**Background**

People with long hair want loose, even curls at home, but a plain iron must be wound by hand, often behind the head where the user can't see. We need a corded, hand-held automatic hair curler that draws in a strand, winds it round a hot barrel and lets the curl go. The maker is a plastics moulder with its own assembly benches. It will build 200,000 a year.

**Goals**

- Curls of the trade's 1 inch (25.4 mm) size, wound to the left or the right.
- A 400 mm strand wound within 5 s.
- Pull on the strand never above 4 N, even in a tangle.
- The finished curl comes off without unwinding.
- Barrel temperature selectable up to at least 190 °C, and reached within 2 minutes at 110 V.
- No hot surface against scalp, ear or neck in use.

**Constraints**

- Length up to 330 mm, mouth up to 90 mm wide, grip up to 38 mm across.
- Mass up to 350 g without the cord.
- 110 to 240 V, 50/60 Hz, without earth. The plug is a two-pin NEMA 1-15, used through an adapter above 125 V.
- UL 859 and IEC 60335-2-23. One failed part must not leave the heater running.
- The cord is at least 2.5 m long, turns endlessly at the tool and takes a 100 N pull.
- Anything that can be reached in the chamber takes a 50 N sideways knock.
- Loose hair and hair spray must not stop the drive.
- Factory cost below US$16, cord included.
- The maker's moulds can have side slides but no lifters. Assembly is by hand.

# The design

## What the strand, the hand and the outlet ask for

A 25.4 mm barrel takes π × 25.4 = 80 mm of hair a turn, so a 400 mm strand makes five turns at most. Five turns in 5 s need 60 rpm.

The loads are:

- 50 N sideways at the barrel's tip or at the top of whatever carries the hair
- 100 N on the cord
- up to 4 N on the hair

The outlet has no earth, so a metal barrel with a mains heater inside must rely on double insulation.

## What turns and what stands still

| Choice | Taken | Alternative, and why it loses |
|---|---|---|
| Winding | Fixed barrel, rotor round it | A turning barrel needs slip rings for mains and thermistor |
| Motor | Beside the axis, spur gears | On the axis it meets the barrel's fixed shaft and its four leads |
| Root of the strand | Two horns on the fixed tip | Horns on the rotor would carry the root round too |
| Heater | PTC element | A resistance wire giving 100 W at 110 V gives 100 × (240/110)² = 476 W at 240 V, and doesn't throttle itself as it heats |
| Barrel | Sawn extrusion with open screw ports | A turned tube needs drilling and tapping, which adds cost |
| Housing | Two shells split lengthwise | In a one-piece tube, keys must be fitted behind the wall down a 28 mm bore |
| Grip seam | Hooks over tabs on the boards | Pockets in the other shell's wall need lifters |

From the tail upward come the cord swivel, power board, control board, drive and chamber. The control board runs up beside the motor, which saves length. A 33 mm grip with 2.2 mm walls leaves about 28 mm inside for boards 26 mm wide.

## Catching the hair but not its root

The strand lies in a notch on the head side, with its root between the horns. The rotor's two blades end at height 262 mm, 4 mm below the notch's crest at 266, so they pass under the root. A rounded lobe on each blade edge catches the free length and carries it round. The rigid blades clear the barrel by 6.1 mm at the floor and 6.8 mm at the top. Silicone fins reach to 1.5 mm from it and smooth the hair down.

Nothing clamps the curl. The horns are 32.8 mm across, wider than the barrel, but a loop round both measures about 69 mm against the barrel's 80, so the curl slides off over them.

## Driving round a fixed shaft

A 12 V gear motor of 200 rpm and 0.015 N·m drives 15 teeth into 36, module 0.5. The rotor turns at 200 / 2.4 = 83 rpm: five turns in 3.6 s. The pull at the barrel is 0.015 × 2.4 / 0.0127 = 2.8 N before losses. A magnet in the gear and a Hall switch park the blades clear of the notch.

One 12 × 21 × 5 mm bearing carries the rotor. The hollow PPS shaft inside it holds the barrel and sits in a socket of the drive frame. A 50 N knock at the ends of the horns acts 89 mm above the socket's top and puts about 72 MPa into the shaft, whose section is cut by the wire passage. That is less than half the cold strength of PPS-GF40, but leaves out the sharp corner under the bearing seat, which raises the stress. The frame's collar sees about 32 MPa, less than half the strength of damp PA6-GF30.

At both edges of the chamber floor a lip stands up under an overhang, with 0.7 mm running gaps, against hair and spray.

## Mains heat in an unearthed barrel

The heater, 14 × 3 × 44 mm, lies on a 1.5 mm web across the barrel. A spring clip presses it there with about 45 N through an aluminium plate, so the clip never rubs on the insulating film. Thermistor and 240 °C thermal fuse are squeezed into channels of the same extrusion. All three are wrapped in three layers of film, and the last two also have sleeves. The fuse's 32 mm sleeve reaches (32 − 11) / 2 = 10.5 mm past its body.

Outside the blades, a liner, about 3 mm of air and the shell stand between skin and heat; how warm shell and rim get has to be measured. The wall hides the whole barrel on the head side, but is cut lower on the far side.

## A cord that turns and can be pulled

The shells' end wall, 1.8 mm thick, sits in a groove of the cord's terminal. At 100 N its bending stress is about 14 MPa, against about 60 MPa at yield for PC. The contact plate floats 0.6 mm each way, so the pull goes into the wall and not into the contacts. The spring gives about 0.63 N/mm × 5 mm = 3 N on both contact washers.

## Pieces, and what each process asks

| Pieces | Material | Process and its demands |
|---|---|---|
| Shells | PC V0 | Moulded across the axis, painted; drafted bosses, slides for side keys and hook windows |
| Liner with rim | PA6-GF30 V0 | Moulded along the axis; rim cored from below |
| Rim trim, tail ring | PC-ABS | Moulded, metallised; no undercuts |
| Tail cone | PC-ABS V0 | Moulded, painted; barbs formed through the floor |
| Screw plugs, keys | PC, ABS | Moulded, painted; cored from behind |
| Window | Clear PC | Moulded in a polished tool; flange for welding |
| Rotor, shaft, barrel tip | PPS-GF40 | Moulded in hot tools; tapered blades, cored bosses |
| Drive frame, rotor gear | PA6-GF30 (frame V0) | Moulded; teeth under 8 mm wide |
| Pinion | Acetal | Moulded; bore and teeth in one mould half |
| Swivel plate | PBT-GF30 V0 | Moulded flat |
| Barrel | 6063-T6 | Extruded, sawn, coated; open ports and channels |
| Clip, washers | 301 stainless, brass | Stamped and bent; pilot holes |
| Pressure plate | 5052-H32 | Blanked and tumbled; no burr |
| Swivel spring | 304 stainless | Coiled; closed ends |
| Fins | Silicone | Compression moulded; parted in the middle plane |
| Tip plug, display pads | Silicone, foam | Die-cut; one thickness |
| Boards | FR4 | Etched and routed; tabs for the hooks |

Bought in are the heater, thermal fuse, thermistor, gear motor, bearing, magnet, Hall switch, tactile switches, display, swivel cord with plug, push-on fastener and 13 screws.

## Building it by hand

1. Screw the tip to the barrel and plug its well. Slide in heater, fuse, thermistor, plate and clip, then screw on the shaft.
2. Button the fins into the rotor, press in the bearing and screw on the gear with its magnet.
3. Fit motor, pinion and sensor to the frame.
4. Put the rotor, the liner with its trim, and the frame on the shaft from below, and drive its screw.
5. Thread cone and ring on the cord, build the swivel and solder the leads.
6. Weld the window into the control-side shell. Lay in keys and boards, screw the boards down, then lay in swivel and head.
7. Snap on the other shell, drive two screws, press in the plugs, slide up the ring and snap on the cone.

## Check against the brief

- **Curl size, both directions:** met, 25.4 mm.
- **400 mm in 5 s:** five rotor turns take 3.6 s; to be tested with hair. The root stays in the notch, so I expect only about 3.5 turns on the barrel.
- **Pull up to 4 N:** missed in a tangle. Steady pull is 2.8 N. The pull reaches 4 N at 4 × 0.0127 / 2.4 = 0.021 N·m on the gear motor's shaft, so the controller's current limit is to be set at 0.018 N·m; its circuit has yet to be designed, and the model's boards carry no parts for it. A strand that holds the rotor is then pulled with 0.018 × 2.4 / 0.0127 = 3.4 N for up to a second before the motor stops. Before it lies round the barrel, it bends round a horn nearer the axis and the same torque pulls harder, so a lower limit for that stretch has to be worked out. Very sticky hair may bind, and stops the drive sooner at this limit. On a strand that snags at full speed the motor's momentum adds to the pull, and the current limit can't hold that back. A part that slips or yields between motor and rotor has to be worked out and proved on such a strand before release; the model has none.
- **Curl release:** to be tested; 69 mm girth against 80.
- **190 °C in 2 minutes:** the barrel is set for up to 210 °C; an estimated 100 s at 110 V is to be tested.
- **Supply range:** to be tested; the plug is a NEMA 1-15P, as asked. Steady power is 25 W, but a cold start draws about 100 W at 120 V and 380 W for seconds at 240 V.
- **Skin:** not met. On the head side the rim stands higher than the barrel, but the tip's horns rise 16 mm above the notch's crest, about 28 mm behind it. The far side is open above 226 mm, so a finger can reach the barrel there and from above. Before release, guards must be worked out that keep scalp, ear and neck off horns and barrel in use, and still let the strand drop in and the curl slide off; the model has none.
- **Size:** met; 291 mm long (limit 330), 80 mm mouth (90), grip 33 mm, 34 over the keys (38).
- **Mass:** estimated 295 g; to be weighed.
- **Standards and single fault:** standards to be tested; single fault not met. If the heater's control fails on, only the 240 °C thermal fuse can cut it off. The heater levels off at 270 °C and the barrel stays cooler than that, so the fuse may not get hot enough to open. Before release the heater needs a second, independent cut-off that is sure to open then. Its sensor, its switch and their places have to be worked out, and the model has none of them; it costs money, leads and board room. A mains lead passes 0.8 mm from the barrel and relies on its insulation and a second sleeve, so this needs a high-voltage test.
- **Cord:** length met, 2.8 m; endless turning met. The end wall carries 100 N; the bought terminal is to be tested.
- **50 N knock:** not shown. Shaft and frame collar hold by calculation when cold, but without the shaft's sharp corner. That needs a radius, which the model lacks, and a new sum; the frame's ribs need one too. Hot strength, the blades, the screwed joints of tip and barrel, and the single bearing under 50 N at the blade top are to be tested.
- **Hair and spray:** to be tested with the current limit at 0.018 N·m; there are lips but no seals.
- **Cost:** not costed, so US$16 isn't shown; parts, moulds and bench time at 200,000 a year have to be priced. The fixed barrel, sawn extrusion and snapped seams serve it.
- **Moulds and assembly:** met; slides but no lifters, and every joint is made at the bench, the window's with an ultrasonic welder.

design.py (build123d, millimetres) builds the pieces and their assembly, and ends with product, the parts list, where each made piece names the folder of its shop programs. Its other words: bodies: what moves as one, the first standing still; joins: how the copies of a body hold; joints: a tree, each at 0 in the pose drawn; stops: copies that meet at the end of a range; couples: gears, screws, belts and cables; springs: their two ends; cables: drawn only; order: each copy with the way it comes from, and how far; show: about six seconds of the product at work; stands: false if it is held, hung or bolted down; yearly: how many are made in a year; spec: the ratings, loads, sizes and flows of such a product. Part 1 of 2:

FILE: design.py
"""Automatic hair curler: a rotor winds the strand round a fixed hot barrel inside a tulip-shaped guard."""
from functools import cache
from math import acos, cos, degrees, hypot, pi, radians, sin, tan

from build123d import *


# Housing. Heights count from the end of the tail cone; the head side is -y.
WALL, PLAY, DRAFT = 2.2, 0.1, 1
CONE_H, CONE_R, RING_TOP = 19, (9.5, 12.9), 21.5
PROFILE = [(RING_TOP, 13.5), (30, 14.6), (50, 15.9), (80, 16.4), (118, 16.1), (132, 16.5), (148, 18.7), (157, 21.1), (175, 27.4),
           (184, 30.1), (194, 32), (208, 32.9), (232, 33.2), (256, 33.5), (269, 34.2), (279, 36.6), (287, 40.2), (296, 45)]  # height, radius
# Round the tulip from the notch (-90) over a petal (0): angle, top of the trim, crest of the black rim.
RIM = [(-90, 254.5, 266), (-80, 256.5, 268), (-70, 262.5, 272), (-62, 268, 276), (-50, 274.5, 281), (-30, 281, 287), (-15, 284.5, 290), (0, 286.5, 291),
       (15, 284.5, 290), (30, 279.5, 286.5), (45, 260, 273), (60, 235, 248), (75, 223.5, 231), (90, 220, 226)]
PETAL_SEAM = [(33, 277), (42, 283.5)]  # x, height of the shells' edge
NOTCH_SEAM = [(0, 239.5), (4, 241.2), (8, 247.5), (13, 257.3), (20, 266), (26.5, 272.2)]
OPEN_SEAM = [(0, 214), (9, 217), (17, 226), (23.5, 247), (28.5, 270.5)]
TRIM_T, TRIM_LIP = 3.5, 2.5
PLUG_X, PLUG_Z, PLUG_D = 19.6, 171.5, 6
PLUG_SEAT, PLUG_GRIP = 9, 3
LAP, LAND, LAP_Z = 1.2, 1.15, 30  # the lip between the shells, and the wall left beside it
PIN_X, PIN_Z, PIN_D, PIN_L = 31.8, 268, 1.8, 4  # pins that hold the petals shut
# Three hooks along each seam snap over tabs on the boards, beside the screws that tie these to the control side, which then needs no undercut
CATCHES = [(40, 9.9), (84.5, 11.4), (135, 11.4)]  # height, and the board's half width there
CATCH_W, CATCH_T, CATCH_EYE, CATCH_NOSE, CATCH_TAB = 7.6, 1.2, 4, 1.8, 0.7
LUG_T, HEAD_SEAT = 3, 3.5  # frame lug between the screw bosses, and where the screw heads bear
SPIGOT_R, SPIGOT_Z, GATE_X = 10.6, 14.2, 9.3  # the shells' end under the cone
SPLINE_X, SPLINE_Y = 3, 9.1  # four ribs that key the cone to the shells, so a twist spares its hooks
RING_GATE_R, RING_GATE_DEEP = 11.8, 0.7  # pocket for the tail ring's gate
HOOK_X, HOOK_Z, HOOK_T, HOOK_W, BARB = 6.9, 16.3, 1.2, 4.8, 0.5  # the cone's snap hooks
RIB, CRUSH = 1.4, 0.2  # ribs, and how tight the crush ribs of a press fit are across

# Drive
MODULE, PINION_N, GEAR_N, BACKLASH = 0.5, 15, 36, 0.2
MOTOR_Y, MOTOR_Z = -MODULE * (PINION_N + GEAR_N) / 2, 180
MOTOR_W, MOTOR_H, MOTOR_GEARS, MOTOR_CAN, MOTOR_SCREWS = 12, 10, 9, 15, 9  # N20 gear motor
AXLE_D, AXLE_FLAT, AXLE_L = 3, 2.5, 10
FRAME_R, FRAME_T, FRAME_RIM, FRAME_RIB, SOCKET_R = 25.5, 1.6, 4.6, 5.5, 5
SHAFT_SCREW_Y = 2
PINION_Z, PINION_W = 183.4, 6.6
DISC_Z, DISC_T, GEAR_W, GEAR_SCREW_X, GEAR_ARM = 190.5, 1.5, 6.7, 19.6, 6
MAGNET_Y, MAGNET_D, MAGNET_H = 15.2, 3, 2
SENSOR, SENSOR_Z, LEG_Y, LEG_L, LEG_PITCH = (4, 3, 1.5), 186.8, 4, 10, 1.27  # TO-92S: three legs leave its edge and are bent down
BEARING_Z, BEARING_BORE, BEARING_D, BEARING_W = 193, 12, 21, 5  # 6801
PILOT, CLEAR, HEAD_WELL = 1.8, 2.4, 4.5  # holes for the 2.2 thread-forming screws

# Chamber. The root of the strand lies between the two horns of the fixed tip. The blades pass under it, and their lobes catch the free length where it hangs down.
HORN = [(264, 3.4, 11.8, 3.6), (267.5, 3.8, 12.6, 3.6), (270.5, 4.7, 13.3, 3.5), (273.5, 6, 14.3, 3.4), (277, 8.5, 15.5, 3.2), (280, 11.8, 16.4, 2.9),
        (281.5, 13.8, 16.4, 2.3), (282.1, 14.7, 16, 1.2)]  # height, inner and outer x, thickness
BLADE_TOP, EDGE_R = 262, 1
BLADE_EDGE = [(12.6, 247), (12.2, 251.5), (9.6, 255), (7.7, 258), (9, 260.8), (14, BLADE_TOP)]  # x, height of the catch lobe
FLOOR_Z, FLOOR_T, FLOOR_R, ROTOR_R = 204, 2, 24.8, 22.5
RUN_GAP, WEIR, COLLAR_R, HOOD_R = 0.7, 1.5, 13.3, 15.2  # at each edge of the floor a lip stands up under an overhang, against hair and spray
BLADE_ROOT, BLADE_TIP, BLADE_FOOT = (18.8, 22), (19.5, 21.2), 10  # inner and outer radii, and x of the edge at the floor
FIN_Z, FIN_L, FIN_SLOT, FIN_GAP, FIN_T = 233, 42, (34, 2), 1.5, 0.8
LINER_R, LINER_T, SKIRT_Z, TONGUE_Z, TONGUE_W = 25.5, 1.7, 192.3, 195, 8
LINER_HOLE, GUTTER_Z = ROTOR_R + RUN_GAP, FLOOR_Z - FLOOR_T - RUN_GAP - WEIR

# Barrel
BARREL_D, BARREL_Z, BARREL_L, BARREL_T, WEB_T, PORT_X = 25.4, 210, 52, 1.2, 1.5, 9.3
BORE_R, FLAT_Y, BARREL_TOP = BARREL_D / 2 - BARREL_T, -PILOT / 2 - BARREL_T, BARREL_Z + BARREL_L
FLANGE_Z, BARREL_SPIGOT = FLOOR_Z + WEIR + 1.2, 3.5
TIP_H, TIP_BAND, TIP_SEAT, TIP_PLUG_T = 5.2, 1.5, 1.4, 2
HEATER, HEATER_Z, PRESSURE_PLATE, PRESSURE_R = (14, 3, 44), BARREL_Z + BARREL_L / 2, (18, 1, 44), 2
HEATER_Y, HEATER_FOOT = FLAT_Y - HEATER[1] / 2, HEATER_Z - HEATER[2] / 2
FUSE_D, FUSE_L, NTC_D, NTC_L, SQUEEZE = 6, 32, 3, 30, 0.2  # with their sleeves, which reach 10 past all live metal and are squeezed in channels of the barrel
FUSE_AT, NTC_AT = (0, BORE_R - FUSE_D / 2), (-PORT_X / 2, FLAT_Y + WEB_T + NTC_D / 2)
CLIP_T, CLIP_W, CLIP_BASE, CLIP_SKI, CLIP_ANGLE, CLIP_FREE, CLIP_R, CLIP_HOLE = 0.6, 10, 6, 3, 15, 4, 3, 2  # presses with 45 N
CLIP_Y = -(BORE_R ** 2 - (CLIP_W / 2) ** 2) ** 0.5 - PLAY

# Controls
BOARD_Y, BOARD_T, BOARD_W = 1, 1.6, 26
BOARD_TOP = BOARD_Y + BOARD_T
TABS = [[(z + along, x + out) for along, out in ((-1.9, 0), (-1.2, CATCH_TAB), (1.2, CATCH_TAB), (1.9, 0))] for z, x in CATCHES]
POWER_OUTLINE = [(36, CATCHES[0][1]), *TABS[0], (44, CATCHES[0][1]), (45.5, 12.3), (56, BOARD_W / 2), (79, BOARD_W / 2), (81, 11)]  # height, half width
CONTROL_OUTLINE = [*TABS[1], (89, CATCHES[1][1]), (90.5, BOARD_W / 2), (129, BOARD_W / 2), (130.5, CATCHES[2][1]), *TABS[2], (139.2, CATCHES[2][1]), (140.2, BOARD_W / 2), (168, BOARD_W / 2)]
POWER_SCREWS, CONTROL_SCREWS, POWER_RIB_Z = [40], [85.5, 142], 66
BOARD_SCREWS = POWER_SCREWS + CONTROL_SCREWS
FORK_X, FORK_Z, FORK_END, LEAD_D = 6.5, 81.8, -6, 1.8  # a fork between the boards holds the heater's leads away from the seams
TURN_X, TURN_Z, TURN_KEY, TURN_SWITCH_H = 4.5, 131, (7, 11), 7
SET_Y, SET_Z, SET_KEY, SET_SEAT = 4.6, (93, 103, 113, 123), (3.8, 6), 11
SET_SWITCH, SET_REACH, SET_PLUNGER = (4.5, 2.5, 3.3), 2, (2, 2, 1.2)
KEY_TRAVEL, KEY_GAP, KEY_RAMP, TURN_CROWN, SET_CROWN = 0.25, 0.2, 0.5, 17.4, 16.3
EAR_W, EAR_L, TURN_EAR, SET_EAR = 2.2, 1.5, 12, 12.5  # the ears stand one PLAY behind their seats in the shell
LCD, LCD_X, LCD_Z, LCD_PINS, LCD_PITCH, LCD_OUT = (30, 18, 2.8), 0.5, 104, 10, 2, 1.27
WINDOW, PAD, PAD_Z = (12, 26), (12, 4, 4), (92, 116)
# Where the leads are soldered into the boards: x, height.
LINK_X, LINK_Z = {"+12V": -4.2, "GND": -6.4, "FIRE": -8.6}, (79.2, 84.2)
LEADS = {"live": (7.5, 39.5), "neutral": (-7.5, 39.5), "fuse": (9.4, 47), "heater": (-9.2, 45.5), "ntc a": (-1.2, 165), "ntc b": (1.2, 165),
         "motor a": (-10, 165), "motor b": (-7, 165), "hall +": (5.4, 165), "hall -": (7.8, 165), "hall out": (10.2, 165)}

# Swivel
LEDGE_Z, FLOAT = RING_TOP + WALL, 0.6  # the plate floats with the cord, so a pull goes into the groove and leaves the contacts shut
PLATE_Z, PLATE_T, PLATE_R = LEDGE_Z + FLOAT, 2, 11.2
TAG_ANGLE = {"live": -45, "neutral": -135}  # away from the seam, for the creepage to the metallised ring
WASHER_T, WASHER_D, WASHER_HOLE, TAG_X, TAG_W, TAG_H, TAG_R, TAG_HOLE = 0.4, 10, 5.6, 8, 3, 7, 0.5, 1.2
TERMINAL_R, GROOVE_R, CORD_PIN_D = 6, 4, 2.4
SPRING_D, SPRING_WIRE, SPRING_L, SPRING_FREE = 7.5, 0.5, 7, 12
CONTACT_Z, SPRING_Z = PLATE_Z - WASHER_T, PLATE_Z + PLATE_T
FASTENER_Z = SPRING_Z + SPRING_L + WASHER_T
LIFT, MAINS_PLUG_Y = 14, 190

UP, DOWN = (Align.CENTER, Align.CENTER, Align.MIN), (Align.CENTER, Align.CENTER, Align.MAX)
SLOPE = tan(radians(DRAFT))


def eased(rows, x, column=1, flat_ends=False):
    """The value at x on a smooth curve through the rows that never overshoots them."""
    rates = [(b[column] - a[column]) / (b[0] - a[0]) for a, b in zip(rows, rows[1:])]
    slopes = [0 if flat_ends else rates[0], *(2 * p * q / (p + q) if p * q > 0 else 0 for p, q in zip(rates, rates[1:])), 0 if flat_ends else rates[-1]]
    k = sum(row[0] < x for row in rows[1:-1])
    step = rows[k + 1][0] - rows[k][0]
    t = (x - rows[k][0]) / step
    return rows[k][column] + step * t * (rates[k] * t * (3 - 2 * t) + slopes[k] * (1 - t) ** 2 - slopes[k + 1] * t * (1 - t))


def radius(z, inset=0):
    """The housing's radius at that height, inset under its skin."""
    return eased(PROFILE, z) - inset * hypot(1, (eased(PROFILE, z + 2) - eased(PROFILE, z - 2)) / 4)


def skin(inset, bottom=RING_TOP):
    top = PROFILE[-1][0]
    return [(radius(z, inset), z) for z in (bottom + (top - bottom) * k / 54 for k in range(55))]


def turned(*corners):
    """A solid of revolution about z through corners (radius, height)."""
    with BuildPart() as part:
        with BuildSketch(Plane.XZ):
            Polygon(*corners, align=None)
        revolve(axis=Axis.Z)
    return part.part


@cache
def body(inset):
    """The housing as a solid, inset under its skin."""
    line = skin(inset)
    with BuildPart() as part:
        with BuildSketch(Plane.XZ):
            with BuildLine():
                Spline(*line)
                Polyline(line[-1], (0, line[-1][1]), (0, RING_TOP), line[0])
            make_face()
        revolve(axis=Axis.Z)
    return part.part


def rim(angle):
    """Top of the trim, crest of the rim, and how much the crest's slope stretches heights, at any angle round the tulip."""
    a = 90 - abs((angle + 90) % 360 - 180)
    seam, crest, before, after = (eased(RIM, a + step, column, True) for step, column in ((0, 1), (0, 2), (-3, 2), (3, 2)))
    return seam, crest, hypot(1, (after - before) / (radians(6) * LINER_R))


def round_the_tulip(section):
    """A closed loft through upright sections. section(angle) lists its sides, each by its Bezier points (radius, height)."""
    wires = []
    for angle in (90 + 7.5 * k for k in range(48)):
        sides = [[(r * cos(radians(angle)), r * sin(radians(angle)), z) for r, z in side] for side in section(angle)]
        wires.append(Wire([Edge.make_bezier(*side) for side in sides]))
    return Solid.make_loft([*wires, wires[0]])


def sides(*corners):
    return list(zip(corners, corners[1:]))


def seam_rows(side):
    return (OPEN_SEAM if side > 0 else NOTCH_SEAM) + PETAL_SEAM


@cache
def over_seam(side):
    """All that lies above the edge of the shell on that side."""
    root, tip = PETAL_SEAM
    with BuildPart() as part:
        with BuildSketch(Plane.XZ):
            with BuildLine():
                Spline(*[(x, eased(seam_rows(side), abs(x))) for x in (root[0] * k / 12 for k in range(-12, 13))])
                for x in (-1, 1):
                    Polyline((x * root[0], root[1]), (x * tip[0], tip[1]), (x * 60, tip[1]), (x * 60, 310), (0, 310))
            make_face()
        extrude(amount=60, dir=(0, side, 0))
    return part.part


def across(y, side):
    """A sketch plane at y with the product's x, whose normal points to that side. Heights on it are -side * z."""
    return Plane((0, y, 0), x_dir=(1, 0, 0), z_dir=(0, side, 0))


def post(side, x, y, z, wide, high=None, reach=34, taper=-DRAFT):
    """A drafted boss (round) or rib (wide x high) that starts at y and runs toward that side."""
    with BuildPart() as part:
        with BuildSketch(across(y, side)), Locations((x, -side * z)):
            Rectangle(wide, high) if high else Circle(wide / 2)
        extrude(amount=reach, taper=taper)
    return part.part


def pilot(at, way, depth):
    """A cored hole for a thread-forming screw, drafted about its nominal size."""
    return Solid.make_cone(PILOT / 2 + 0.08, PILOT / 2 + 0.08 - 0.75 * SLOPE * depth, depth, Plane(at, z_dir=way))


def crush_ribs(seat, count, length, plane, inward=False):
    """Sharp ribs along a shaft, or along a bore, whose crests stand just past the seat's radius and give before the wall does."""
    centre = seat - CRUSH / 2 + 0.6 if inward else seat + CRUSH / 2 - 0.6
    with BuildPart() as ribs:
        with BuildSketch(plane), PolarLocations(centre, count, start_angle=180 / count):
            RegularPolygon(0.6, 3, rotation=180 * inward)
        extrude(amount=length)
    return ribs.part


def lap_strip(start, end, depth, short=0):
    """The inner part of the wall along both seams, from the parting toward +y."""
    outer, inner = skin(start, LEDGE_Z), skin(end, LEDGE_Z)
    with BuildPart() as part:
        with BuildSketch(Plane.XZ):
            with BuildLine():
                Spline(*outer)
                Spline(*inner)
                Line(outer[0], inner[0])
                Line(outer[-1], inner[-1])
            make_face()
            mirror(about=Plane.YZ)
            with Locations((0, PIN_Z - 5 - short)):
                Rectangle(100, PIN_Z - 5 - 2 * short - LAP_Z, align=(Align.CENTER, Align.MAX), mode=Mode.INTERSECT)
        extrude(amount=depth, dir=(0, 1, 0))
    return part.part


def catch_eye(side, z, x, reach=6):
    """The window in a seam hook, which a tab of the board snaps into."""
    return post(1, side * (x + reach / 2 - 1), BOARD_Y - 2 * PLAY, z, reach, CATCH_EYE, reach=BOARD_T + 2.5 * PLAY, taper=0)


def seam_hook(side, z, x):
    """It stands free of the wall, and springs outward as its ramp meets the tab."""
    face, root, tip = x + PLAY, -10, BOARD_TOP + CATCH_NOSE
    with BuildPart() as hook:
        with BuildSketch(Plane.XY.offset(z)):
            Polygon(*[(side * u, y) for u, y in ((face - 0.15, root), (face + CATCH_T + 0.15, root), (face + CATCH_T, tip), (face + CATCH_TAB, tip), (face, BOARD_TOP + 0.4))][::side], align=None)
        extrude(amount=CATCH_W, both=True)
        add(post(-1, side * face, tip, z, 6, CATCH_W, reach=tip - root, taper=-DRAFT / 2), mode=Mode.INTERSECT)
    return hook.part


def half_shell(side, bosses):
    """The wall of one shell with its tail spigot, the ribs that both shells have, and its own bosses."""
    outer, inner = skin(0), skin(WALL, LEDGE_Z)
    rib_y = BOARD_TOP if side > 0 else BOARD_Y - 3 * PLAY
    with BuildPart() as shell:
        add(bosses)
        add(post(side, 0, side * 9, PLATE_Z + PLATE_T + FLOAT + RIB / 2, 7, RIB))  # over the swivel plate
        add(post(side, 0, side * 10, PLATE_Z + PLATE_T / 2, 1.6, PLATE_T + 2 * FLOAT + 1))  # its key
        for z in (MOTOR_Z - PLAY - RIB / 2, MOTOR_Z + FRAME_RIM + PLAY + RIB / 2):
            add(post(side, 0, side * (FRAME_R - 2.5), z, 12, RIB))  # groove for the frame's rim
        add(post(side, 0, side * (LINER_HOLE + PLAY), TONGUE_Z, TONGUE_W, RIB))  # tongue that holds the liner
        add(post(side, 0, side * (LINER_HOLE + LINER_T + PLAY), TONGUE_Z, RIB, 5))
        for x in (-1, 1):
            add(post(side, x * BOARD_W / 2, rib_y, POWER_RIB_Z, 5, RIB))  # slot for the power board
            add(post(side, x * PIN_X, 0, PIN_Z, PIN_D + 2.4))
            add(post(side, x * (PLUG_X + 4.5), side * (LUG_T / 2 + 0.5), PLUG_Z, 6, RIB))  # ties the screw boss to the wall
        add(body(WALL / 2), mode=Mode.INTERSECT)
        with BuildSketch(Plane.XZ):
            with BuildLine():
                Spline(*outer)
                Spline(*inner)
                Line(outer[-1], inner[-1])
                Polyline(outer[0], (SPIGOT_R, RING_TOP), (SPIGOT_R, SPIGOT_Z + 1.8), (SPIGOT_R - 0.6, SPIGOT_Z + 0.3), (GROOVE_R + 0.2, SPIGOT_Z), (GROOVE_R + 0.2, SPIGOT_Z + 1.8),
                         (SPIGOT_R - 1.8, SPIGOT_Z + 2), (SPIGOT_R - 1.8, LEDGE_Z), inner[0])
            make_face()
        revolve(axis=Axis((0, 0, 0), (0, 0, side)), revolution_arc=180)
        add(over_seam(side), mode=Mode.SUBTRACT)
        add(post(side, 0, side * (SPLINE_Y - 1.5), SPIGOT_Z + 4.5, 2 * SPLINE_X + 4.4, 7) & tube(SPIGOT_R - 1, 0, SPIGOT_Z, LEDGE_Z))  # backs the keyways
        for x in (-SPLINE_X, SPLINE_X):
            add(post(side, x, side * (SPLINE_Y - PLAY), CONE_H - 3, RIB + PLAY, 6.2, reach=3), mode=Mode.SUBTRACT)
        add(post(side, GATE_X, 0, SPIGOT_Z + 0.5, 1.4, 1, reach=1.9, taper=0))  # flat for the gate
        with Locations((0, 0, SPIGOT_Z + 1)), PolarLocations(HOOK_X + (HOOK_T + BARB) / 2, 2):  # slots for the cone's hooks
            Box(HOOK_T + BARB + PLAY, HOOK_W - 1, 2.6, mode=Mode.SUBTRACT)
    return shell.part


def make_head_side_shell():
    bosses = [post(-1, x, -y, PLUG_Z, d + 2.4) for x in (-PLUG_X, PLUG_X) for y, d in ((LUG_T / 2, HEAD_WELL), (PLUG_SEAT - 1.4, PLUG_D))]
    with BuildPart() as shell:
        add(half_shell(-1, bosses + [seam_hook(side, *catch) for side in (-1, 1) for catch in CATCHES]))
        add(lap_strip(LAND, WALL, LAP, 0.3))
        add([catch_eye(side, *catch) for side in (-1, 1) for catch in CATCHES], mode=Mode.SUBTRACT)
        for x in (-1, 1):
            add(post(1, x * PIN_X, 0, PIN_Z, PIN_D, reach=PIN_L - 0.5, taper=0))
            add(post(1, x * PIN_X, PIN_L - 0.5, PIN_Z, PIN_D, reach=0.5, taper=30))
            add(post(-1, x * PLUG_X, 0, PLUG_Z, CLEAR, taper=0), mode=Mode.SUBTRACT)
            add(post(-1, x * PLUG_X, -HEAD_SEAT, PLUG_Z, HEAD_WELL), mode=Mode.SUBTRACT)
            add(post(-1, x * PLUG_X, -PLUG_SEAT, PLUG_Z, PLUG_D, reach=PLUG_GRIP, taper=0), mode=Mode.SUBTRACT)  # grips the plug
            add(post(-1, x * PLUG_X, -PLUG_SEAT - PLUG_GRIP, PLUG_Z, PLUG_D), mode=Mode.SUBTRACT)
    return shell.part


def key_holes(reach=12):
    """The four openings for the setting keys, along -x."""
    with BuildPart() as holes:
        with BuildSketch(Plane.YZ.offset(-SET_SEAT)), Locations(*[(SET_Y, z) for z in SET_Z]):
            RectangleRounded(SET_KEY[0] + 2 * KEY_GAP, SET_KEY[1] + 2 * KEY_GAP, 1.6 + KEY_GAP)
        extrude(amount=-reach)
    return holes.part

def make_control_side_shell():
    bosses = [post(1, x, LUG_T / 2, PLUG_Z, 4.8) for x in (-PLUG_X, PLUG_X)] + [post(1, 0, BOARD_TOP, z, 4.6) for z in BOARD_SCREWS]
    for end in (-1, 1):  # seats for the keys' ears
        bosses += [post(1, x, TURN_EAR + PLAY, TURN_Z + end * (TURN_KEY[1] + RIB) / 2, EAR_W + 1, RIB + 0.2) for x in (-TURN_X, TURN_X)]
        bosses += [post(1, -SET_EAR - PLAY - 2, BOARD_TOP + PLAY, z + end * (SET_KEY[1] + RIB) / 2, 4, RIB + 0.1, taper=0) for z in SET_Z]
    bosses.append(post(1, FORK_X, FORK_END, FORK_Z, LEAD_D + 3, 1.1, taper=-DRAFT / 2) - post(-1, FORK_X, BOARD_Y - 2, FORK_Z, LEAD_D - PLAY, 3))
    with BuildPart() as shell:
        add(half_shell(1, bosses))
        add(lap_strip(LAND - PLAY, WALL + 0.6, LAP + 0.2), mode=Mode.SUBTRACT)
        for x in (-1, 1):
            add(pilot((x * PLUG_X, LUG_T / 2, PLUG_Z), (0, 1, 0), 12), mode=Mode.SUBTRACT)
        with BuildSketch(across(0, 1)), Locations((-PIN_X, -PIN_Z), (PIN_X, -PIN_Z)):  # sockets for the pins
            RegularPolygon(PIN_D / 2 + PLAY, 6, major_radius=False, rotation=30)
        extrude(amount=PIN_L + 1, mode=Mode.SUBTRACT)
        add([crush_ribs(PIN_D / 2, 6, PIN_L + 0.5, Plane((x, 0.5, PIN_Z), x_dir=(0, 0, 1), z_dir=(0, 1, 0)), inward=True) for x in (-PIN_X, PIN_X)])
        for z in BOARD_SCREWS:
            add(pilot((0, BOARD_TOP, z), (0, 1, 0), radius(z, WALL) - BOARD_TOP - 0.2), mode=Mode.SUBTRACT)
        with BuildSketch(across(8, 1)):
            with Locations((0, -LCD_Z)):
                RectangleRounded(*WINDOW, 2)
            with Locations((-TURN_X, -TURN_Z), (TURN_X, -TURN_Z)):
                RectangleRounded(TURN_KEY[0] + 2 * KEY_GAP, TURN_KEY[1] + 2 * KEY_GAP, 1.6 + KEY_GAP)
        extrude(amount=16, mode=Mode.SUBTRACT)
        add(key_holes(), mode=Mode.SUBTRACT)
    return shell.part


def lip_end(angle):
    """How far down the trim's lip reaches inside the shells."""
    seam, _, stretch = rim(angle)
    edge = lambda z: eased(seam_rows(sin(radians(angle))), abs(cos(radians(angle))) * radius(z, TRIM_T))
    return edge(edge(seam - 7)) - TRIM_LIP * stretch


@cache
def trim_band():
    """What lies between the end of the trim's lip and its top."""
    return round_the_tulip(lambda a: sides((24, lip_end(a)), (48, lip_end(a)), (48, rim(a)[0]), (24, rim(a)[0]), (24, lip_end(a))))


def make_rim_trim():
    with BuildPart() as trim:
        add(body(0))
        add(body(TRIM_T), mode=Mode.SUBTRACT)
        add(trim_band(), mode=Mode.INTERSECT)
        add(body(-1) - body(WALL + PLAY) - (over_seam(-1) + over_seam(1)), mode=Mode.SUBTRACT)  # leaves a lip inside the shells
    return trim.part


def liner_section(angle):
    """Skirt, lip, gutter and wall, rolled over at the top into the black rim, which is cored from below."""
    seam, crest, stretch = rim(angle)
    edge, t, hole = radius(seam), LINER_T, LINER_HOLE
    top, roof = edge - 3.8, crest - t * stretch
    drop = 5 + 2.5 * (top - 29) + t * stretch
    knee = crest - drop
    wall = LINER_R + SLOPE * (knee - GUTTER_Z)
    return [[(edge, seam), (edge - 0.2, seam + 0.55 * (crest - seam)), (top + 2, crest), (top, crest)],
            [(top, crest), (top - 2.3, crest), (top - 3.2, crest - 0.25 * drop), (wall + 0.4 * drop * SLOPE, knee + 0.4 * drop), (wall, knee)],
            *sides((wall, knee), (LINER_R, GUTTER_Z), (hole + 1.2, GUTTER_Z), (hole + 1.1, GUTTER_Z + WEIR), (hole + 0.12, GUTTER_Z + WEIR), (hole, SKIRT_Z),
                   (hole + t - 0.1, SKIRT_Z), (hole + t, GUTTER_Z - t), (LINER_R + t, GUTTER_Z - t), (wall + t, knee)),
            [(wall + t, knee), (wall + t + 0.3 * drop * SLOPE, knee + 0.3 * (roof - knee)), (top - 3 + t, roof - 0.25 * (roof - knee)), (top - 0.9, roof), (top, roof)],
            [(top, roof), (top + 1.1, roof), (edge - t - 0.2, seam + 0.55 * (roof - seam)), (edge - t, seam)],
            [(edge - t, seam), (edge, seam)]]


def tongue_slot(side, reach=6):
    """It widens outward, to lead the tongue in."""
    return post(side, 0, side * (LINER_HOLE - 0.3), TONGUE_Z, TONGUE_W + PLAY, RIB, reach, taper=-10)


def make_liner():
    with BuildPart() as liner:
        add(round_the_tulip(liner_section))
        add([tongue_slot(-1), tongue_slot(1)], mode=Mode.SUBTRACT)
    return liner.part


def plug(x):
    """A hollow cap, flush with the shell, that hides a screw."""
    foot = -PLUG_SEAT
    with BuildPart() as cap:
        add(post(-1, x, foot, PLUG_Z, PLUG_D - PLAY, reach=15, taper=DRAFT / 2))
        add(crush_ribs(PLUG_D / 2, 6, PLUG_GRIP - 0.2, Plane((x, foot, PLUG_Z), x_dir=(1, 0, 0), z_dir=(0, -1, 0))))
        add(body(0), mode=Mode.INTERSECT)
        add(post(-1, x, foot, PLUG_Z, PLUG_D - 2.4, reach=20, taper=DRAFT) & body(1.3), mode=Mode.SUBTRACT)
    return cap.part.translate((-x, -foot, -PLUG_Z), transform=True)


def make_left_plug():
    return plug(-PLUG_X)


def make_right_plug():
    return plug(PLUG_X)


def make_tail_ring():
    high = RING_TOP - CONE_H - PLAY
    with BuildPart() as ring:
        add(turned((SPIGOT_R + PLAY, 0), (CONE_R[1] + 0.1, 0), (radius(RING_TOP), high), (SPIGOT_R + PLAY, high)))
        chamfer([e for e in ring.edges().filter_by(GeomType.CIRCLE) if e.radius > CONE_R[1]], 0.3)
        with Locations((0, RING_GATE_R, high)):
            Cylinder(0.8, RING_GATE_DEEP, align=DOWN, mode=Mode.SUBTRACT)
    return ring.part


def hook_wedge(*corners):
    """That outline (x, height), as wide as the hooks, which narrow toward their barbs."""
    with BuildPart() as wedge:
        with BuildSketch():
            Rectangle(2 * CONE_R[1], HOOK_W)
        extrude(amount=CONE_H, taper=3)
        with BuildSketch(Plane.XZ):
            Polygon(*corners, align=None)
            mirror(about=Plane.YZ)
        extrude(amount=HOOK_W, both=True, mode=Mode.INTERSECT)
    return wedge.part


def under_barbs():
    return hook_wedge((HOOK_X - 2, 0), (HOOK_X + 0.2, 0), (HOOK_X, HOOK_Z), (HOOK_X - 1, HOOK_Z))


def make_tail_cone():
    bore, hole, back = SPIGOT_R + PLAY / 2, TERMINAL_R + 0.3, HOOK_X + HOOK_T
    with BuildPart() as cone:
        add(turned((hole, 0), (CONE_R[0], 0), (CONE_R[1], CONE_H), (bore + 0.3, CONE_H), (bore, CONE_H - 0.5), (bore, SPIGOT_Z + 1.5), (CONE_R[0] - 1.4, 1.6), (hole, 1.6)))
        fillet(cone.edges().group_by(Axis.Z)[0].filter_by(GeomType.CIRCLE).sort_by(SortBy.RADIUS)[-1], 1)
        add(hook_wedge((HOOK_X - BARB, 1), (back + 0.3, 1), (back, HOOK_Z + 2.4), (HOOK_X + 0.2, HOOK_Z + 2.4), (HOOK_X - BARB, HOOK_Z + 0.6)))
        add(under_barbs(), mode=Mode.SUBTRACT)
        with BuildSketch(Plane.XY.offset(CONE_H - 0.3)), GridLocations(2 * SPLINE_X, 2 * SPLINE_Y + 4, 2, 2):  # keys
            Rectangle(RIB - PLAY, 4)
        add(extrude(amount=-12, taper=-DRAFT / 2, mode=Mode.PRIVATE) & turned((0, 0), (CONE_R[0] - 1, 0), (CONE_R[1] - 1, CONE_H), (0, CONE_H)))
    return cone.part


def key(x, size, seat, ear, crown):
    """A cap along +y with a crowned face. Two ears keep it behind the shell; its middle rib bears on the switch, which a ramp leads in."""
    with BuildPart() as cap:
        with BuildSketch(across(seat + KEY_RAMP, 1)) as outline, Locations((x, 0)):
            RectangleRounded(*size, 1.6)
        extrude(outline.sketch, amount=10, taper=DRAFT)
        extrude(outline.sketch, amount=-KEY_RAMP, taper=45)
        Cylinder(crown, 30, mode=Mode.INTERSECT)
        add(post(1, x, seat + KEY_RAMP, 0, EAR_W, size[1] + 2 * EAR_L, reach=ear - seat - KEY_RAMP, taper=DRAFT))
        for z in (-1, 1):
            pocket = post(1, x, seat, z * (size[1] / 4 - 0.3), size[0] - 2.4, size[1] / 2 - 1.8, reach=8, taper=DRAFT)
            add(pocket & Solid.make_cylinder(crown - 1.4, 30, Plane.XY.offset(-15)), mode=Mode.SUBTRACT)
    return cap.part.translate((-x, -seat, 0), transform=True)


def make_direction_key():
    return key(TURN_X, TURN_KEY, BOARD_TOP + TURN_SWITCH_H, TURN_EAR, TURN_CROWN)


def make_setting_key():
    return key(0, SET_KEY, SET_SEAT, SET_EAR, SET_CROWN)


def make_display_window():
    with BuildPart() as window:
        for grow, inset, mode in ((-2 * PLAY, 0, Mode.ADD), (3, WALL, Mode.ADD), (-3, 1.5, Mode.SUBTRACT)):  # pane, flange, hollow
            with BuildSketch(across(5, 1)), Locations((0, -LCD_Z)):
                RectangleRounded(WINDOW[0] + grow, WINDOW[1] + grow, 2 + grow / 2)
            add(extrude(amount=15, mode=Mode.PRIVATE) & body(inset), mode=mode)
        add(body(WALL + 1.2), mode=Mode.SUBTRACT)
    return window.part.translate((0, 0, -LCD_Z), transform=True)


def barrel_section():
    """A tube with a web. The heater lies on one face of the web; behind it are three open screw ports and the channels for thermistor and thermal fuse."""
    channels = [(FUSE_AT, FUSE_D - SQUEEZE, 4.9, -1), (NTC_AT, NTC_D - SQUEEZE, 1.7, 1), *[((x, 0), PILOT, 1.1, 1) for x in (-PORT_X, 0, PORT_X)]]  # place, size, mouth, the way it opens
    with BuildSketch() as section:
        with Locations((0, FLAT_Y + WEB_T / 2)):
            Rectangle(BARREL_D, WEB_T)
        with Locations((0, FLAT_Y)), GridLocations(HEATER[0] + 1.4, 1, 2, 1):  # beads that centre the heater
            RectangleRounded(0.9, 2, 0.4)
        with PolarLocations(PORT_X + 2, 2):
            Rectangle(4, -2 * FLAT_Y)
        with Locations((-PORT_X / 2, 0)):
            Rectangle(PORT_X, -FLAT_Y)  # fills the corners beside the thermistor's channel
        for centre, d, *_ in channels:
            with Locations(centre):
                Circle(d / 2 + BARREL_T)
        Circle(BORE_R + 0.1, mode=Mode.INTERSECT)
        add(Face(Wire.make_circle(BARREL_D / 2), [Wire.make_circle(BORE_R)]))
        fillet([v for v in section.vertices() if abs(hypot(v.X, v.Y) - BORE_R) < 0.01 and abs(v.Y) > 1], 0.4)
        for (x, y), d, mouth, way in channels:
            with Locations((x, y)):
                Circle(d / 2, mode=Mode.SUBTRACT)
            with Locations((x, y + way * d / 2)):
                Rectangle(mouth, d + 1, mode=Mode.SUBTRACT)
    return section.sketch


def make_barrel():
    with BuildPart() as barrel:
        extrude(barrel_section(), amount=BARREL_L)
    return barrel.part


def barrel_spigot():
    """Three arcs that centre an end of the barrel, and two ribs that stop heater, plate and clip."""
    r = BORE_R - PLAY
    with BuildPart() as spigot:
        with BuildSketch():
            with Locations((0, -9.4)):
                Rectangle(BARREL_D, 10)
            with Locations((0, 8.4)), GridLocations(20.4, 1, 2, 1):
                Rectangle(10, 10)
        extrude(amount=BARREL_SPIGOT, taper=DRAFT)
        add(turned((r - 1.5, 0), (r, 0), (r, BARREL_SPIGOT - 0.8), (r - 0.4, BARREL_SPIGOT), (r - 1.4, BARREL_SPIGOT)), mode=Mode.INTERSECT)
        with BuildSketch(Plane.XY.offset(BARREL_SPIGOT)), Locations((0, -6.9)), GridLocations(CLIP_W - 0.8, 1, 2, 1):
            Rectangle(1.2, 4.8)
        extrude(amount=-BARREL_SPIGOT - 3, taper=-DRAFT)
    return spigot.part


def make_barrel_tip():
    """A smooth dome with two horns. They are wider than the barrel but less in girth, so the curl slides off over them."""
    r, boss = BARREL_D / 2, HEAD_WELL / 2 + 1.2
    with BuildPart() as tip:
        for z, inner, outer, thick in HORN:
            with BuildSketch(Plane.XY.offset(z - BARREL_TOP)), Locations(((inner + outer) / 2, 0)):
                SlotOverall(outer - inner, thick)
        loft()
        mirror(about=Plane.YZ)
        with BuildSketch(Plane.XZ):  # dome, hollow, spigot and screw well
            with BuildLine():
                Polyline((0, TIP_H), (0, 0), (r, 0), (r, TIP_BAND))
                Bezier((r, TIP_BAND), (r, TIP_H - 1), (r / 2, TIP_H), (HEAD_WELL / 2, TIP_H))
                Line((HEAD_WELL / 2, TIP_H), (0, TIP_H))
            make_face()
        revolve(axis=Axis.Z)
        add(turned((boss, 0), (BORE_R - 1.7, 0), (BORE_R - 1.8, 1.7), (7.5, 2.9), (boss + 0.1, 2.9)), mode=Mode.SUBTRACT)
        add(barrel_spigot().mirror(Plane.XY))
        add(turned((0, 0), (CLEAR / 2, 0), (CLEAR / 2, TIP_SEAT), (HEAD_WELL / 2 - 0.05, TIP_SEAT), (HEAD_WELL / 2, TIP_H), (0, TIP_H)), mode=Mode.SUBTRACT)
    return tip.part


def make_tip_plug():
    """A soft disc, squeezed flush into the well over the tip's screw."""
    with BuildPart() as disc:
        Cylinder((HEAD_WELL + SQUEEZE) / 2, TIP_PLUG_T, align=UP)
    return disc.part


def make_pressure_plate():
    """It lies between heater and clip, so the clip never slides on the heater's film."""
    with BuildPart() as plate:
        with BuildSketch():
            RectangleRounded(PRESSURE_PLATE[2], PRESSURE_PLATE[0], PRESSURE_R)
        extrude(amount=PRESSURE_PLATE[1])
    return plate.part


def clip_leg():
    """The straight length of a leg, whose foot bears on the plate."""
    a, rise = radians(CLIP_ANGLE), FLAT_Y - HEATER[1] - PRESSURE_PLATE[1] - CLIP_Y
    return (rise - CLIP_T - (2 * CLIP_R + CLIP_T) * (1 - cos(a))) / sin(a)


def make_heater_clip():
    """A bow with its back in the barrel's bore and two turned-up feet on the plate."""
    with BuildPart() as clip:
        with BuildSketch(Plane.XZ):
            with BuildLine():
                back = Line((0, CLIP_T / 2), (CLIP_BASE / 2, CLIP_T / 2))
                bend = JernArc(back @ 1, back % 1, CLIP_R + CLIP_T / 2, CLIP_ANGLE)
                leg = PolarLine(bend @ 1, clip_leg(), CLIP_ANGLE)
                foot = JernArc(leg @ 1, leg % 1, CLIP_R + CLIP_T / 2, -2 * CLIP_ANGLE)
                PolarLine(foot @ 1, CLIP_SKI, -CLIP_ANGLE)
            trace(line_width=CLIP_T)
        extrude(amount=CLIP_W / 2, both=True)
        mirror(about=Plane.YZ)
        Cylinder(CLIP_HOLE / 2, 2, mode=Mode.SUBTRACT)  # pilot hole
    return clip.part


def wire_way():
    with BuildSketch() as way:
        Circle(SOCKET_R - 1.2)
        with Locations((0, -0.4)):
            Rectangle(10, 10, align=(Align.CENTER, Align.MIN), mode=Mode.SUBTRACT)
        fillet(way.vertices().group_by(Axis.Y)[-1], 0.6)
    return way.sketch


def make_mounting_shaft():
    seat, hem, under, top = (z - MOTOR_Z - FRAME_T for z in (BEARING_Z, FLOOR_Z + RUN_GAP, FLANGE_Z, BARREL_Z))
    shoulder, journal, hood = seat + BEARING_W, BEARING_BORE / 2 - PLAY, COLLAR_R + RUN_GAP
    with BuildPart() as shaft:
        add(turned((0, 0), (SOCKET_R - 0.4, 0), (SOCKET_R - 0.1, 0.5), (SOCKET_R, seat), (journal - 0.3, seat), (journal, seat + 0.5), (journal, shoulder), (6.95, shoulder),
                   (7.1, under), (hood - 0.05, under), (hood, hem), (HOOD_R - 0.05, hem), (HOOD_R, under + 1), (BARREL_D / 2, top),
                   (5.7, top), (5, top - 1.2), (4.85, shoulder + 1.5), (4.1, shoulder + 0.5), (4, seat + 1.5), (0, seat + 1.5)))
        add(crush_ribs(BEARING_BORE / 2, 6, BEARING_W - 0.6, Plane.XY.offset(seat + 0.6)))
        extrude(wire_way(), amount=seat + 2, taper=-DRAFT, mode=Mode.SUBTRACT)
        add(pilot((0, SHAFT_SCREW_Y, 0), (0, 0, 1), seat + 2), mode=Mode.SUBTRACT)
        with Locations((0, 0, top)):
            add(barrel_spigot())
        with Locations((0, 0, under)), PolarLocations(PORT_X, 2):
            Cone(CLEAR / 2, CLEAR / 2 + 0.05, top - under, align=UP, mode=Mode.SUBTRACT)
    return shaft.part


def blade_ring():
    """The tapered wall that both blades are cut from; z = 0 is the chamber's floor."""
    high = BLADE_TOP - FLOOR_Z + 1
    return turned((BLADE_ROOT[0], 0), (BLADE_ROOT[1], 0), (BLADE_TIP[1], high), (BLADE_TIP[0], high))


def half_blade():
    """From its middle to one edge, which is rounded all the way up, over the lobe and along the top."""
    with BuildPart() as half:
        for y in (0, 24):
            edge = [(x + 0.05 * (y - BLADE_TIP[0]), z - FLOOR_Z) for x, z in [(BLADE_FOOT, FLOOR_Z), *BLADE_EDGE]]
            with BuildSketch(Plane.XZ.offset(-y)):
                with BuildLine():
                    rise = Line(edge[0], edge[1])
                    Spline(*edge[1:], tangents=(rise % 1, (1, 0)))
                    Polyline(edge[-1], (FLOOR_R, edge[-1][1]), (FLOOR_R, 0), edge[0])
                make_face()
        loft(ruled=True)
        add(blade_ring(), mode=Mode.INTERSECT)
        outside = half.faces().filter_by(GeomType.CONE).sort_by(SortBy.AREA)[-1]
        fillet([e for e in outside.edges() if e.center().Y > 1 and e.center().Z > 1], EDGE_R)
    return half.part


def fin_slot(side, reach=8):
    with BuildPart() as slot:
        with BuildSketch(Plane.YZ.offset(side * (BLADE_ROOT[0] - 1))), Locations((0, FIN_Z - FLOOR_Z)):
            SlotOverall(*FIN_SLOT, rotation=90)
        extrude(amount=side * reach)
    return slot.part


def make_rotor():
    foot, lip = DISC_Z + DISC_T - FLOOR_Z, BEARING_Z + BEARING_W - FLOOR_Z
    seat, well, collar = BEARING_D / 2 + PLAY, COLLAR_R - 1.2, FLANGE_Z - RUN_GAP - FLOOR_Z
    with BuildPart() as rotor:
        add(half_blade())
        mirror(about=Plane.XZ)
        mirror(about=Plane.YZ)
        add([fin_slot(-1), fin_slot(1)], mode=Mode.SUBTRACT)
        add(turned((seat + 0.3, foot), (seat + 1.7, foot), (seat + 1.8, lip), (well + 1.6, lip), (well + 1.7, -FLOOR_T), (ROTOR_R - 1.7, -FLOOR_T), (ROTOR_R - 1.6, -7), (ROTOR_R - 0.1, -7),
                   (ROTOR_R, -FLOOR_T), (FLOOR_R - 0.05, -FLOOR_T), (FLOOR_R, 0), (COLLAR_R, 0), (COLLAR_R - 0.05, collar), (well + 0.1, collar), (well, lip + 1.4),
                   (seat - 1.1, lip + 1.4), (seat - 1.1, lip), (seat, lip), (seat, foot + 0.4)))  # sleeve, skirt, floor and collar
        add(crush_ribs(BEARING_D / 2, 8, BEARING_W, Plane.XY.offset(lip - BEARING_W), inward=True))
        with Locations((0, 0, foot)), PolarLocations(GEAR_SCREW_X, 2):
            Cone(2.3, 2.5, -foot - 1, align=UP)
            add(pilot((0, 0, 0), (0, 0, 1), 10), mode=Mode.SUBTRACT)
    return rotor.part


def make_fin():
    """A soft vane, with a foot inside the blade and a bead that is buttoned through its slot."""
    edge, high = BARREL_D / 2 + FIN_GAP, FIN_L / 2
    with BuildPart() as fin:
        with BuildSketch(Plane.XZ):
            Polygon((edge, -high), (BLADE_TIP[0], -high), (BLADE_TIP[0], high), (BLADE_ROOT[0] - 1, high), (edge, high - 8), align=None)
        extrude(amount=FIN_T / 2, both=True)
        with BuildSketch(Plane.YZ.offset(BLADE_ROOT[0] - 1)):
            RectangleRounded(5, FIN_L, 1.5)
        extrude(amount=2)
        with BuildSketch(Plane.YZ.offset(BLADE_TIP[1])):
            SlotOverall(FIN_SLOT[0] + 1.2, FIN_SLOT[1] + 1.2, rotation=90)
        extrude(amount=1.5)
        add(Pos(0, 0, FLOOR_Z - FIN_Z) * blade_ring(), mode=Mode.SUBTRACT)
        with BuildSketch(Plane.YZ.offset(BLADE_ROOT[0] - 0.5)):
            SlotOverall(*FIN_SLOT, rotation=90)
        extrude(amount=4.2)
    return fin.part

def teeth(count, phase=0):
    """The outline of an involute spur gear of 20 degrees."""
    pitch = MODULE * count / 2
    base, root, tip = pitch * cos(radians(20)), pitch - 1.25 * MODULE, pitch + MODULE
    roll = lambda r: tan(acos(min(base / r, 1))) - acos(min(base / r, 1))
    flank = [(r, degrees((pi * MODULE - BACKLASH) / (4 * pitch) + roll(pitch) - roll(r))) for r in (root, (root + pitch) / 2, pitch, (pitch + tip) / 2, tip)]
    with BuildSketch() as outline:
        with BuildLine():
            for k in range(count):
                at = lambda r, half, k=k: Vector(r, 0).rotate(Axis.Z, (k + phase) * 360 / count + half)
                Spline(*[at(r, -half) for r, half in flank])
                Line(at(tip, -flank[-1][1]), at(*flank[-1]))
                Spline(*[at(r, half) for r, half in flank])
                Line(at(*flank[0]), at(root, 360 / count - flank[0][1]))
        make_face()
    return outline.sketch


def make_rotor_gear():
    seat = BEARING_D / 2 + PLAY / 2
    with BuildPart() as gear:
        extrude(teeth(GEAR_N), amount=GEAR_W, dir=(0, 0, -1))
        with BuildSketch():
            Circle(MAGNET_Y + 3)
            SlotCenterToCenter(2 * GEAR_SCREW_X, GEAR_ARM)
            with PolarLocations(GEAR_SCREW_X, 2):
                Circle(CLEAR / 2, mode=Mode.SUBTRACT)
        extrude(amount=DISC_T)
        add(turned((seat - 1.1, DISC_T), (seat, DISC_T), (seat, BEARING_Z - DISC_Z - PLAY), (seat - 1.1, BEARING_Z - DISC_Z - PLAY)))  # spigot under the outer ring
        add(turned((0, -GEAR_W), (7, -GEAR_W), (7.1, DISC_T), (0, DISC_T)), mode=Mode.SUBTRACT)
        with Locations((0, MAGNET_Y)):
            Cylinder(MAGNET_D / 2 + 1.1, MAGNET_H + 1, align=UP)
            Cylinder(MAGNET_D / 2 + 0.03, MAGNET_H, align=UP, mode=Mode.SUBTRACT)
    return gear.part


def d_shape(play):
    with BuildSketch() as shape:
        Circle((AXLE_D + play) / 2)
        with Locations((0, AXLE_FLAT - (AXLE_D - play) / 2)):
            Rectangle(AXLE_D, AXLE_D, align=(Align.CENTER, Align.MIN), mode=Mode.SUBTRACT)
    return shape.sketch


def make_pinion():
    with BuildPart() as pinion:
        extrude(teeth(PINION_N, 0.25), amount=PINION_W)
        Cylinder(2.7, PINION_Z - MOTOR_Z - FRAME_T - 2 * PLAY, align=DOWN)  # hub: the pinion slips on, and is shut in between frame and rotor gear
        extrude(d_shape(PLAY), amount=PINION_W, both=True, mode=Mode.SUBTRACT)
    return pinion.part


def make_drive_frame():
    collar, pocket, drop = BEARING_Z - MOTOR_Z - PLAY, SENSOR_Z - MOTOR_Z, MOTOR_Z - PLUG_Z
    with BuildPart() as frame:
        add(turned((0, 0), (FRAME_R, 0), (FRAME_R - 0.05, FRAME_RIM), (FRAME_R - 1.5, FRAME_RIM), (FRAME_R - 1.55, FRAME_T), (6.6, FRAME_T), (6.45, collar),
                   (SOCKET_R + 0.35, collar), (SOCKET_R + 0.04, collar - 0.5), (SOCKET_R - 0.06, FRAME_T), (0, FRAME_T)))
        for angle in (0, 45, 135):  # ribs that keep the barrel upright
            with BuildSketch():
                Rectangle(2 * PLUG_X + 2, RIB + 0.1, rotation=angle)
            extrude(amount=-FRAME_RIB, taper=DRAFT)
        add(turned((0, 0), (SOCKET_R + 1.1, 0), (SOCKET_R + 1, -FRAME_RIB), (0, -FRAME_RIB)))
        add(turned((0, 0), (SOCKET_R - 0.5, 0), (SOCKET_R - 0.4, -FRAME_RIB), (0, -FRAME_RIB)), mode=Mode.SUBTRACT)
        with BuildSketch(Plane.XY.offset(pocket + SENSOR[2])), Locations((0, MAGNET_Y)):  # post of the home sensor
            Rectangle(SENSOR[0] + 2.4, SENSOR[1] + 2.4)
        extrude(amount=-pocket - SENSOR[2] + 1, taper=-DRAFT)
        with Locations((0, MAGNET_Y + 1, pocket)):  # its seat is open toward the legs
            Box(SENSOR[0] + 0.2, SENSOR[1] + 2.1, SENSOR[2], align=UP, mode=Mode.SUBTRACT)
        with BuildSketch(Plane.XY.offset(pocket)), Locations((0, MAGNET_Y)):
            Rectangle(SENSOR[0] - 0.2, SENSOR[1] - 1)
        extrude(amount=-pocket, taper=-DRAFT, mode=Mode.SUBTRACT)
        with BuildSketch(Plane.XY.offset(-drop - 3)), PolarLocations(PLUG_X - 0.6, 2):  # lugs on the shell screws
            Rectangle(6.4, LUG_T - 6 * SLOPE)
        extrude(amount=drop + 3, taper=-DRAFT)
        for x in (-PLUG_X, PLUG_X):
            add(post(1, x, -LUG_T, -drop, CLEAR + 0.2, reach=2 * LUG_T, taper=0), mode=Mode.SUBTRACT)
        with BuildSketch():
            add(wire_way())
            with Locations((0, MAGNET_Y + LEG_Y)):
                SlotOverall(SENSOR[0] + 1.4, 1.8)
            with Locations((0, SHAFT_SCREW_Y)):
                Circle(CLEAR / 2)
            with Locations((0, MOTOR_Y)):
                Circle(2.1)
                with PolarLocations(MOTOR_SCREWS / 2, 2):
                    Circle(0.9)
        extrude(amount=FRAME_T, mode=Mode.SUBTRACT)
    return frame.part


def corners(outline):
    """A board's corners (height, x), anticlockwise."""
    return [(z, -x) for z, x in outline] + outline[::-1]


def lcd_pins():
    return [(LCD_Z + (k - (LCD_PINS - 1) / 2) * LCD_PITCH, LCD_X + LCD[1] / 2 + LCD_OUT) for k in range(LCD_PINS)]


def bare_board(outline, screws, pins=()):
    """x runs up the handle from the board's lower edge, y is the product's x."""
    with BuildPart() as board:
        with BuildSketch():
            Polygon(*corners(outline), align=None)
            for place, d in [((z, 0), CLEAR) for z in screws] + [(pin, 0.9) for pin in pins]:
                with Locations(place):
                    Circle(d / 2, mode=Mode.SUBTRACT)
        extrude(amount=BOARD_T)
    return board.part.translate((-outline[0][0], 0, 0), transform=True)


def make_power_board():
    return bare_board(POWER_OUTLINE, POWER_SCREWS)


def make_control_board():
    return bare_board(CONTROL_OUTLINE, CONTROL_SCREWS, lcd_pins())


def block(size):
    with BuildPart() as part:
        Box(*size, align=UP)
    return part.part


def make_display_pad():
    with BuildPart() as pad:
        with BuildSketch():
            RectangleRounded(PAD[1], PAD[0], 0.5)
        extrude(amount=PAD[2])
    return pad.part


def make_swivel_plate():
    boss, bore, low, top = WASHER_HOLE / 2 - PLAY, CORD_PIN_D / 2 + 0.15, -WASHER_T - 1.4, FASTENER_Z - PLATE_Z - PLAY / 2
    with BuildPart() as plate:
        with BuildSketch():
            Circle(PLATE_R)
            with Locations((0, PLATE_R), (0, -PLATE_R)):
                Rectangle(2.4, 3.2, mode=Mode.SUBTRACT)  # key notches
            with PolarLocations(TAG_X, 1, TAG_ANGLE["neutral"]):
                Rectangle(1.4, TAG_W + 0.3, mode=Mode.SUBTRACT)  # the lower washer's tag comes up here
        extrude(amount=PLATE_T)
        add(turned((0, low), (boss, low), (boss, 0), (boss + 0.2, PLATE_T), (boss, top), (0, top)))  # centres washers and spring, and parts live from neutral
        add(turned((0, low), (bore, low), (bore + 0.1, top), (0, top)), mode=Mode.SUBTRACT)
        with Locations((0, 0, PLATE_T)), PolarLocations(TAG_X, 1, TAG_ANGLE["live"]), GridLocations(1, TAG_W + RIB + 3 * PLAY, 1, 2):
            Box(2.4, RIB, 2, align=UP)  # cheeks for the upper washer's tag
    return plate.part


def make_contact_washer():
    with BuildPart() as washer:
        with BuildSketch(Plane.XZ):
            with BuildLine():
                FilletPolyline((0, 0), (TAG_X + WASHER_T, 0), (TAG_X + WASHER_T, TAG_H), radius=TAG_R + WASHER_T)
                FilletPolyline((0, WASHER_T), (TAG_X, WASHER_T), (TAG_X, TAG_H), radius=TAG_R)
                Line((0, 0), (0, WASHER_T))
                Line((TAG_X, TAG_H), (TAG_X + WASHER_T, TAG_H))
            make_face()
        extrude(amount=TAG_W / 2, both=True)
        Cylinder(WASHER_D / 2, WASHER_T, align=UP)
        Cylinder(WASHER_HOLE / 2, 2, mode=Mode.SUBTRACT)
        with Locations(Plane.YZ.offset(TAG_X)), Locations((0, TAG_H - TAG_W / 2)):
            Cylinder(TAG_HOLE / 2, 2, mode=Mode.SUBTRACT)
    return washer.part


def tube(outer, inner, bottom, top):
    return turned((inner, bottom), (outer, bottom), (outer, top), (inner, top))


def make_swivel_spring():
    """The room that the coil takes as fitted"""
    return tube(SPRING_D / 2, SPRING_D / 2 - SPRING_WIRE, 0, SPRING_L)


# Bought parts
def make_cord_terminal():
    return turned((0, 0), (TERMINAL_R - 0.4, 0), (TERMINAL_R, 0.4), (TERMINAL_R, SPIGOT_Z - 0.2), (GROOVE_R, SPIGOT_Z - 0.2), (GROOVE_R, SPIGOT_Z + 2.1), (TERMINAL_R, SPIGOT_Z + 2.1), (TERMINAL_R, CONTACT_Z - 3),
                  (3.4, CONTACT_Z - 3), (3.4, CONTACT_Z - 2), (CORD_PIN_D / 2, CONTACT_Z - 2), (CORD_PIN_D / 2, SPIGOT_Z), (0, SPIGOT_Z))


def make_push_on_fastener():
    grip = CORD_PIN_D / 2 - 0.02
    return turned((2.6, 0), (4.7, 0), (4.7, 0.3), (2.7, 0.3), (grip, 1.1), (grip, 0.75))


def make_mains_plug():  # NEMA 1-15P
    with BuildPart() as plug_body:
        for z, wide, deep in ((0, 23, 14), (5, 23, 14), (20, 14, 8.5), (35, 9, 6)):
            with BuildSketch(Plane.XY.offset(z)):
                RectangleRounded(wide, deep, 0.4 * deep)
        loft(ruled=True)
    return plug_body.part


def make_plug_blade(wide):
    with BuildPart() as blade:
        Box(1.52, wide, 16.7, align=DOWN)
        with Locations(Plane.YZ), Locations((0, -11.7)):
            Cylinder(1.6, 2, mode=Mode.SUBTRACT)
    return blade.part


def make_gear_motor():
    with BuildPart() as motor:
        Box(MOTOR_W, MOTOR_H, MOTOR_GEARS, align=DOWN)
        with BuildSketch(Plane.XY.offset(-MOTOR_GEARS)):
            Circle(MOTOR_W / 2)
            Rectangle(MOTOR_W + 1, MOTOR_H, mode=Mode.INTERSECT)
        extrude(amount=-MOTOR_CAN)
        Cylinder(2, 0.8, align=UP)
        Cylinder(AXLE_D / 2 + 0.03, 9, mode=Mode.SUBTRACT)
        with PolarLocations(MOTOR_SCREWS / 2, 2):
            Cylinder(0.8, 4, mode=Mode.SUBTRACT)
        with Locations((0, 0, -MOTOR_GEARS - MOTOR_CAN)):
            Cylinder(2.5, 1, align=DOWN)
            with PolarLocations(4, 2):
                Box(0.4, 1.8, 3, align=DOWN)  # terminals
    return motor.part


def make_motor_shaft():
    with BuildPart() as shaft:
        with Locations((0, 0, AXLE_L)):
            Cylinder(AXLE_D / 2, AXLE_L + 4.45, align=DOWN)
        with Locations((0, AXLE_FLAT, AXLE_L)):
            Box(AXLE_D, AXLE_D, AXLE_L - 1, align=DOWN, mode=Mode.SUBTRACT)
    return shaft.part
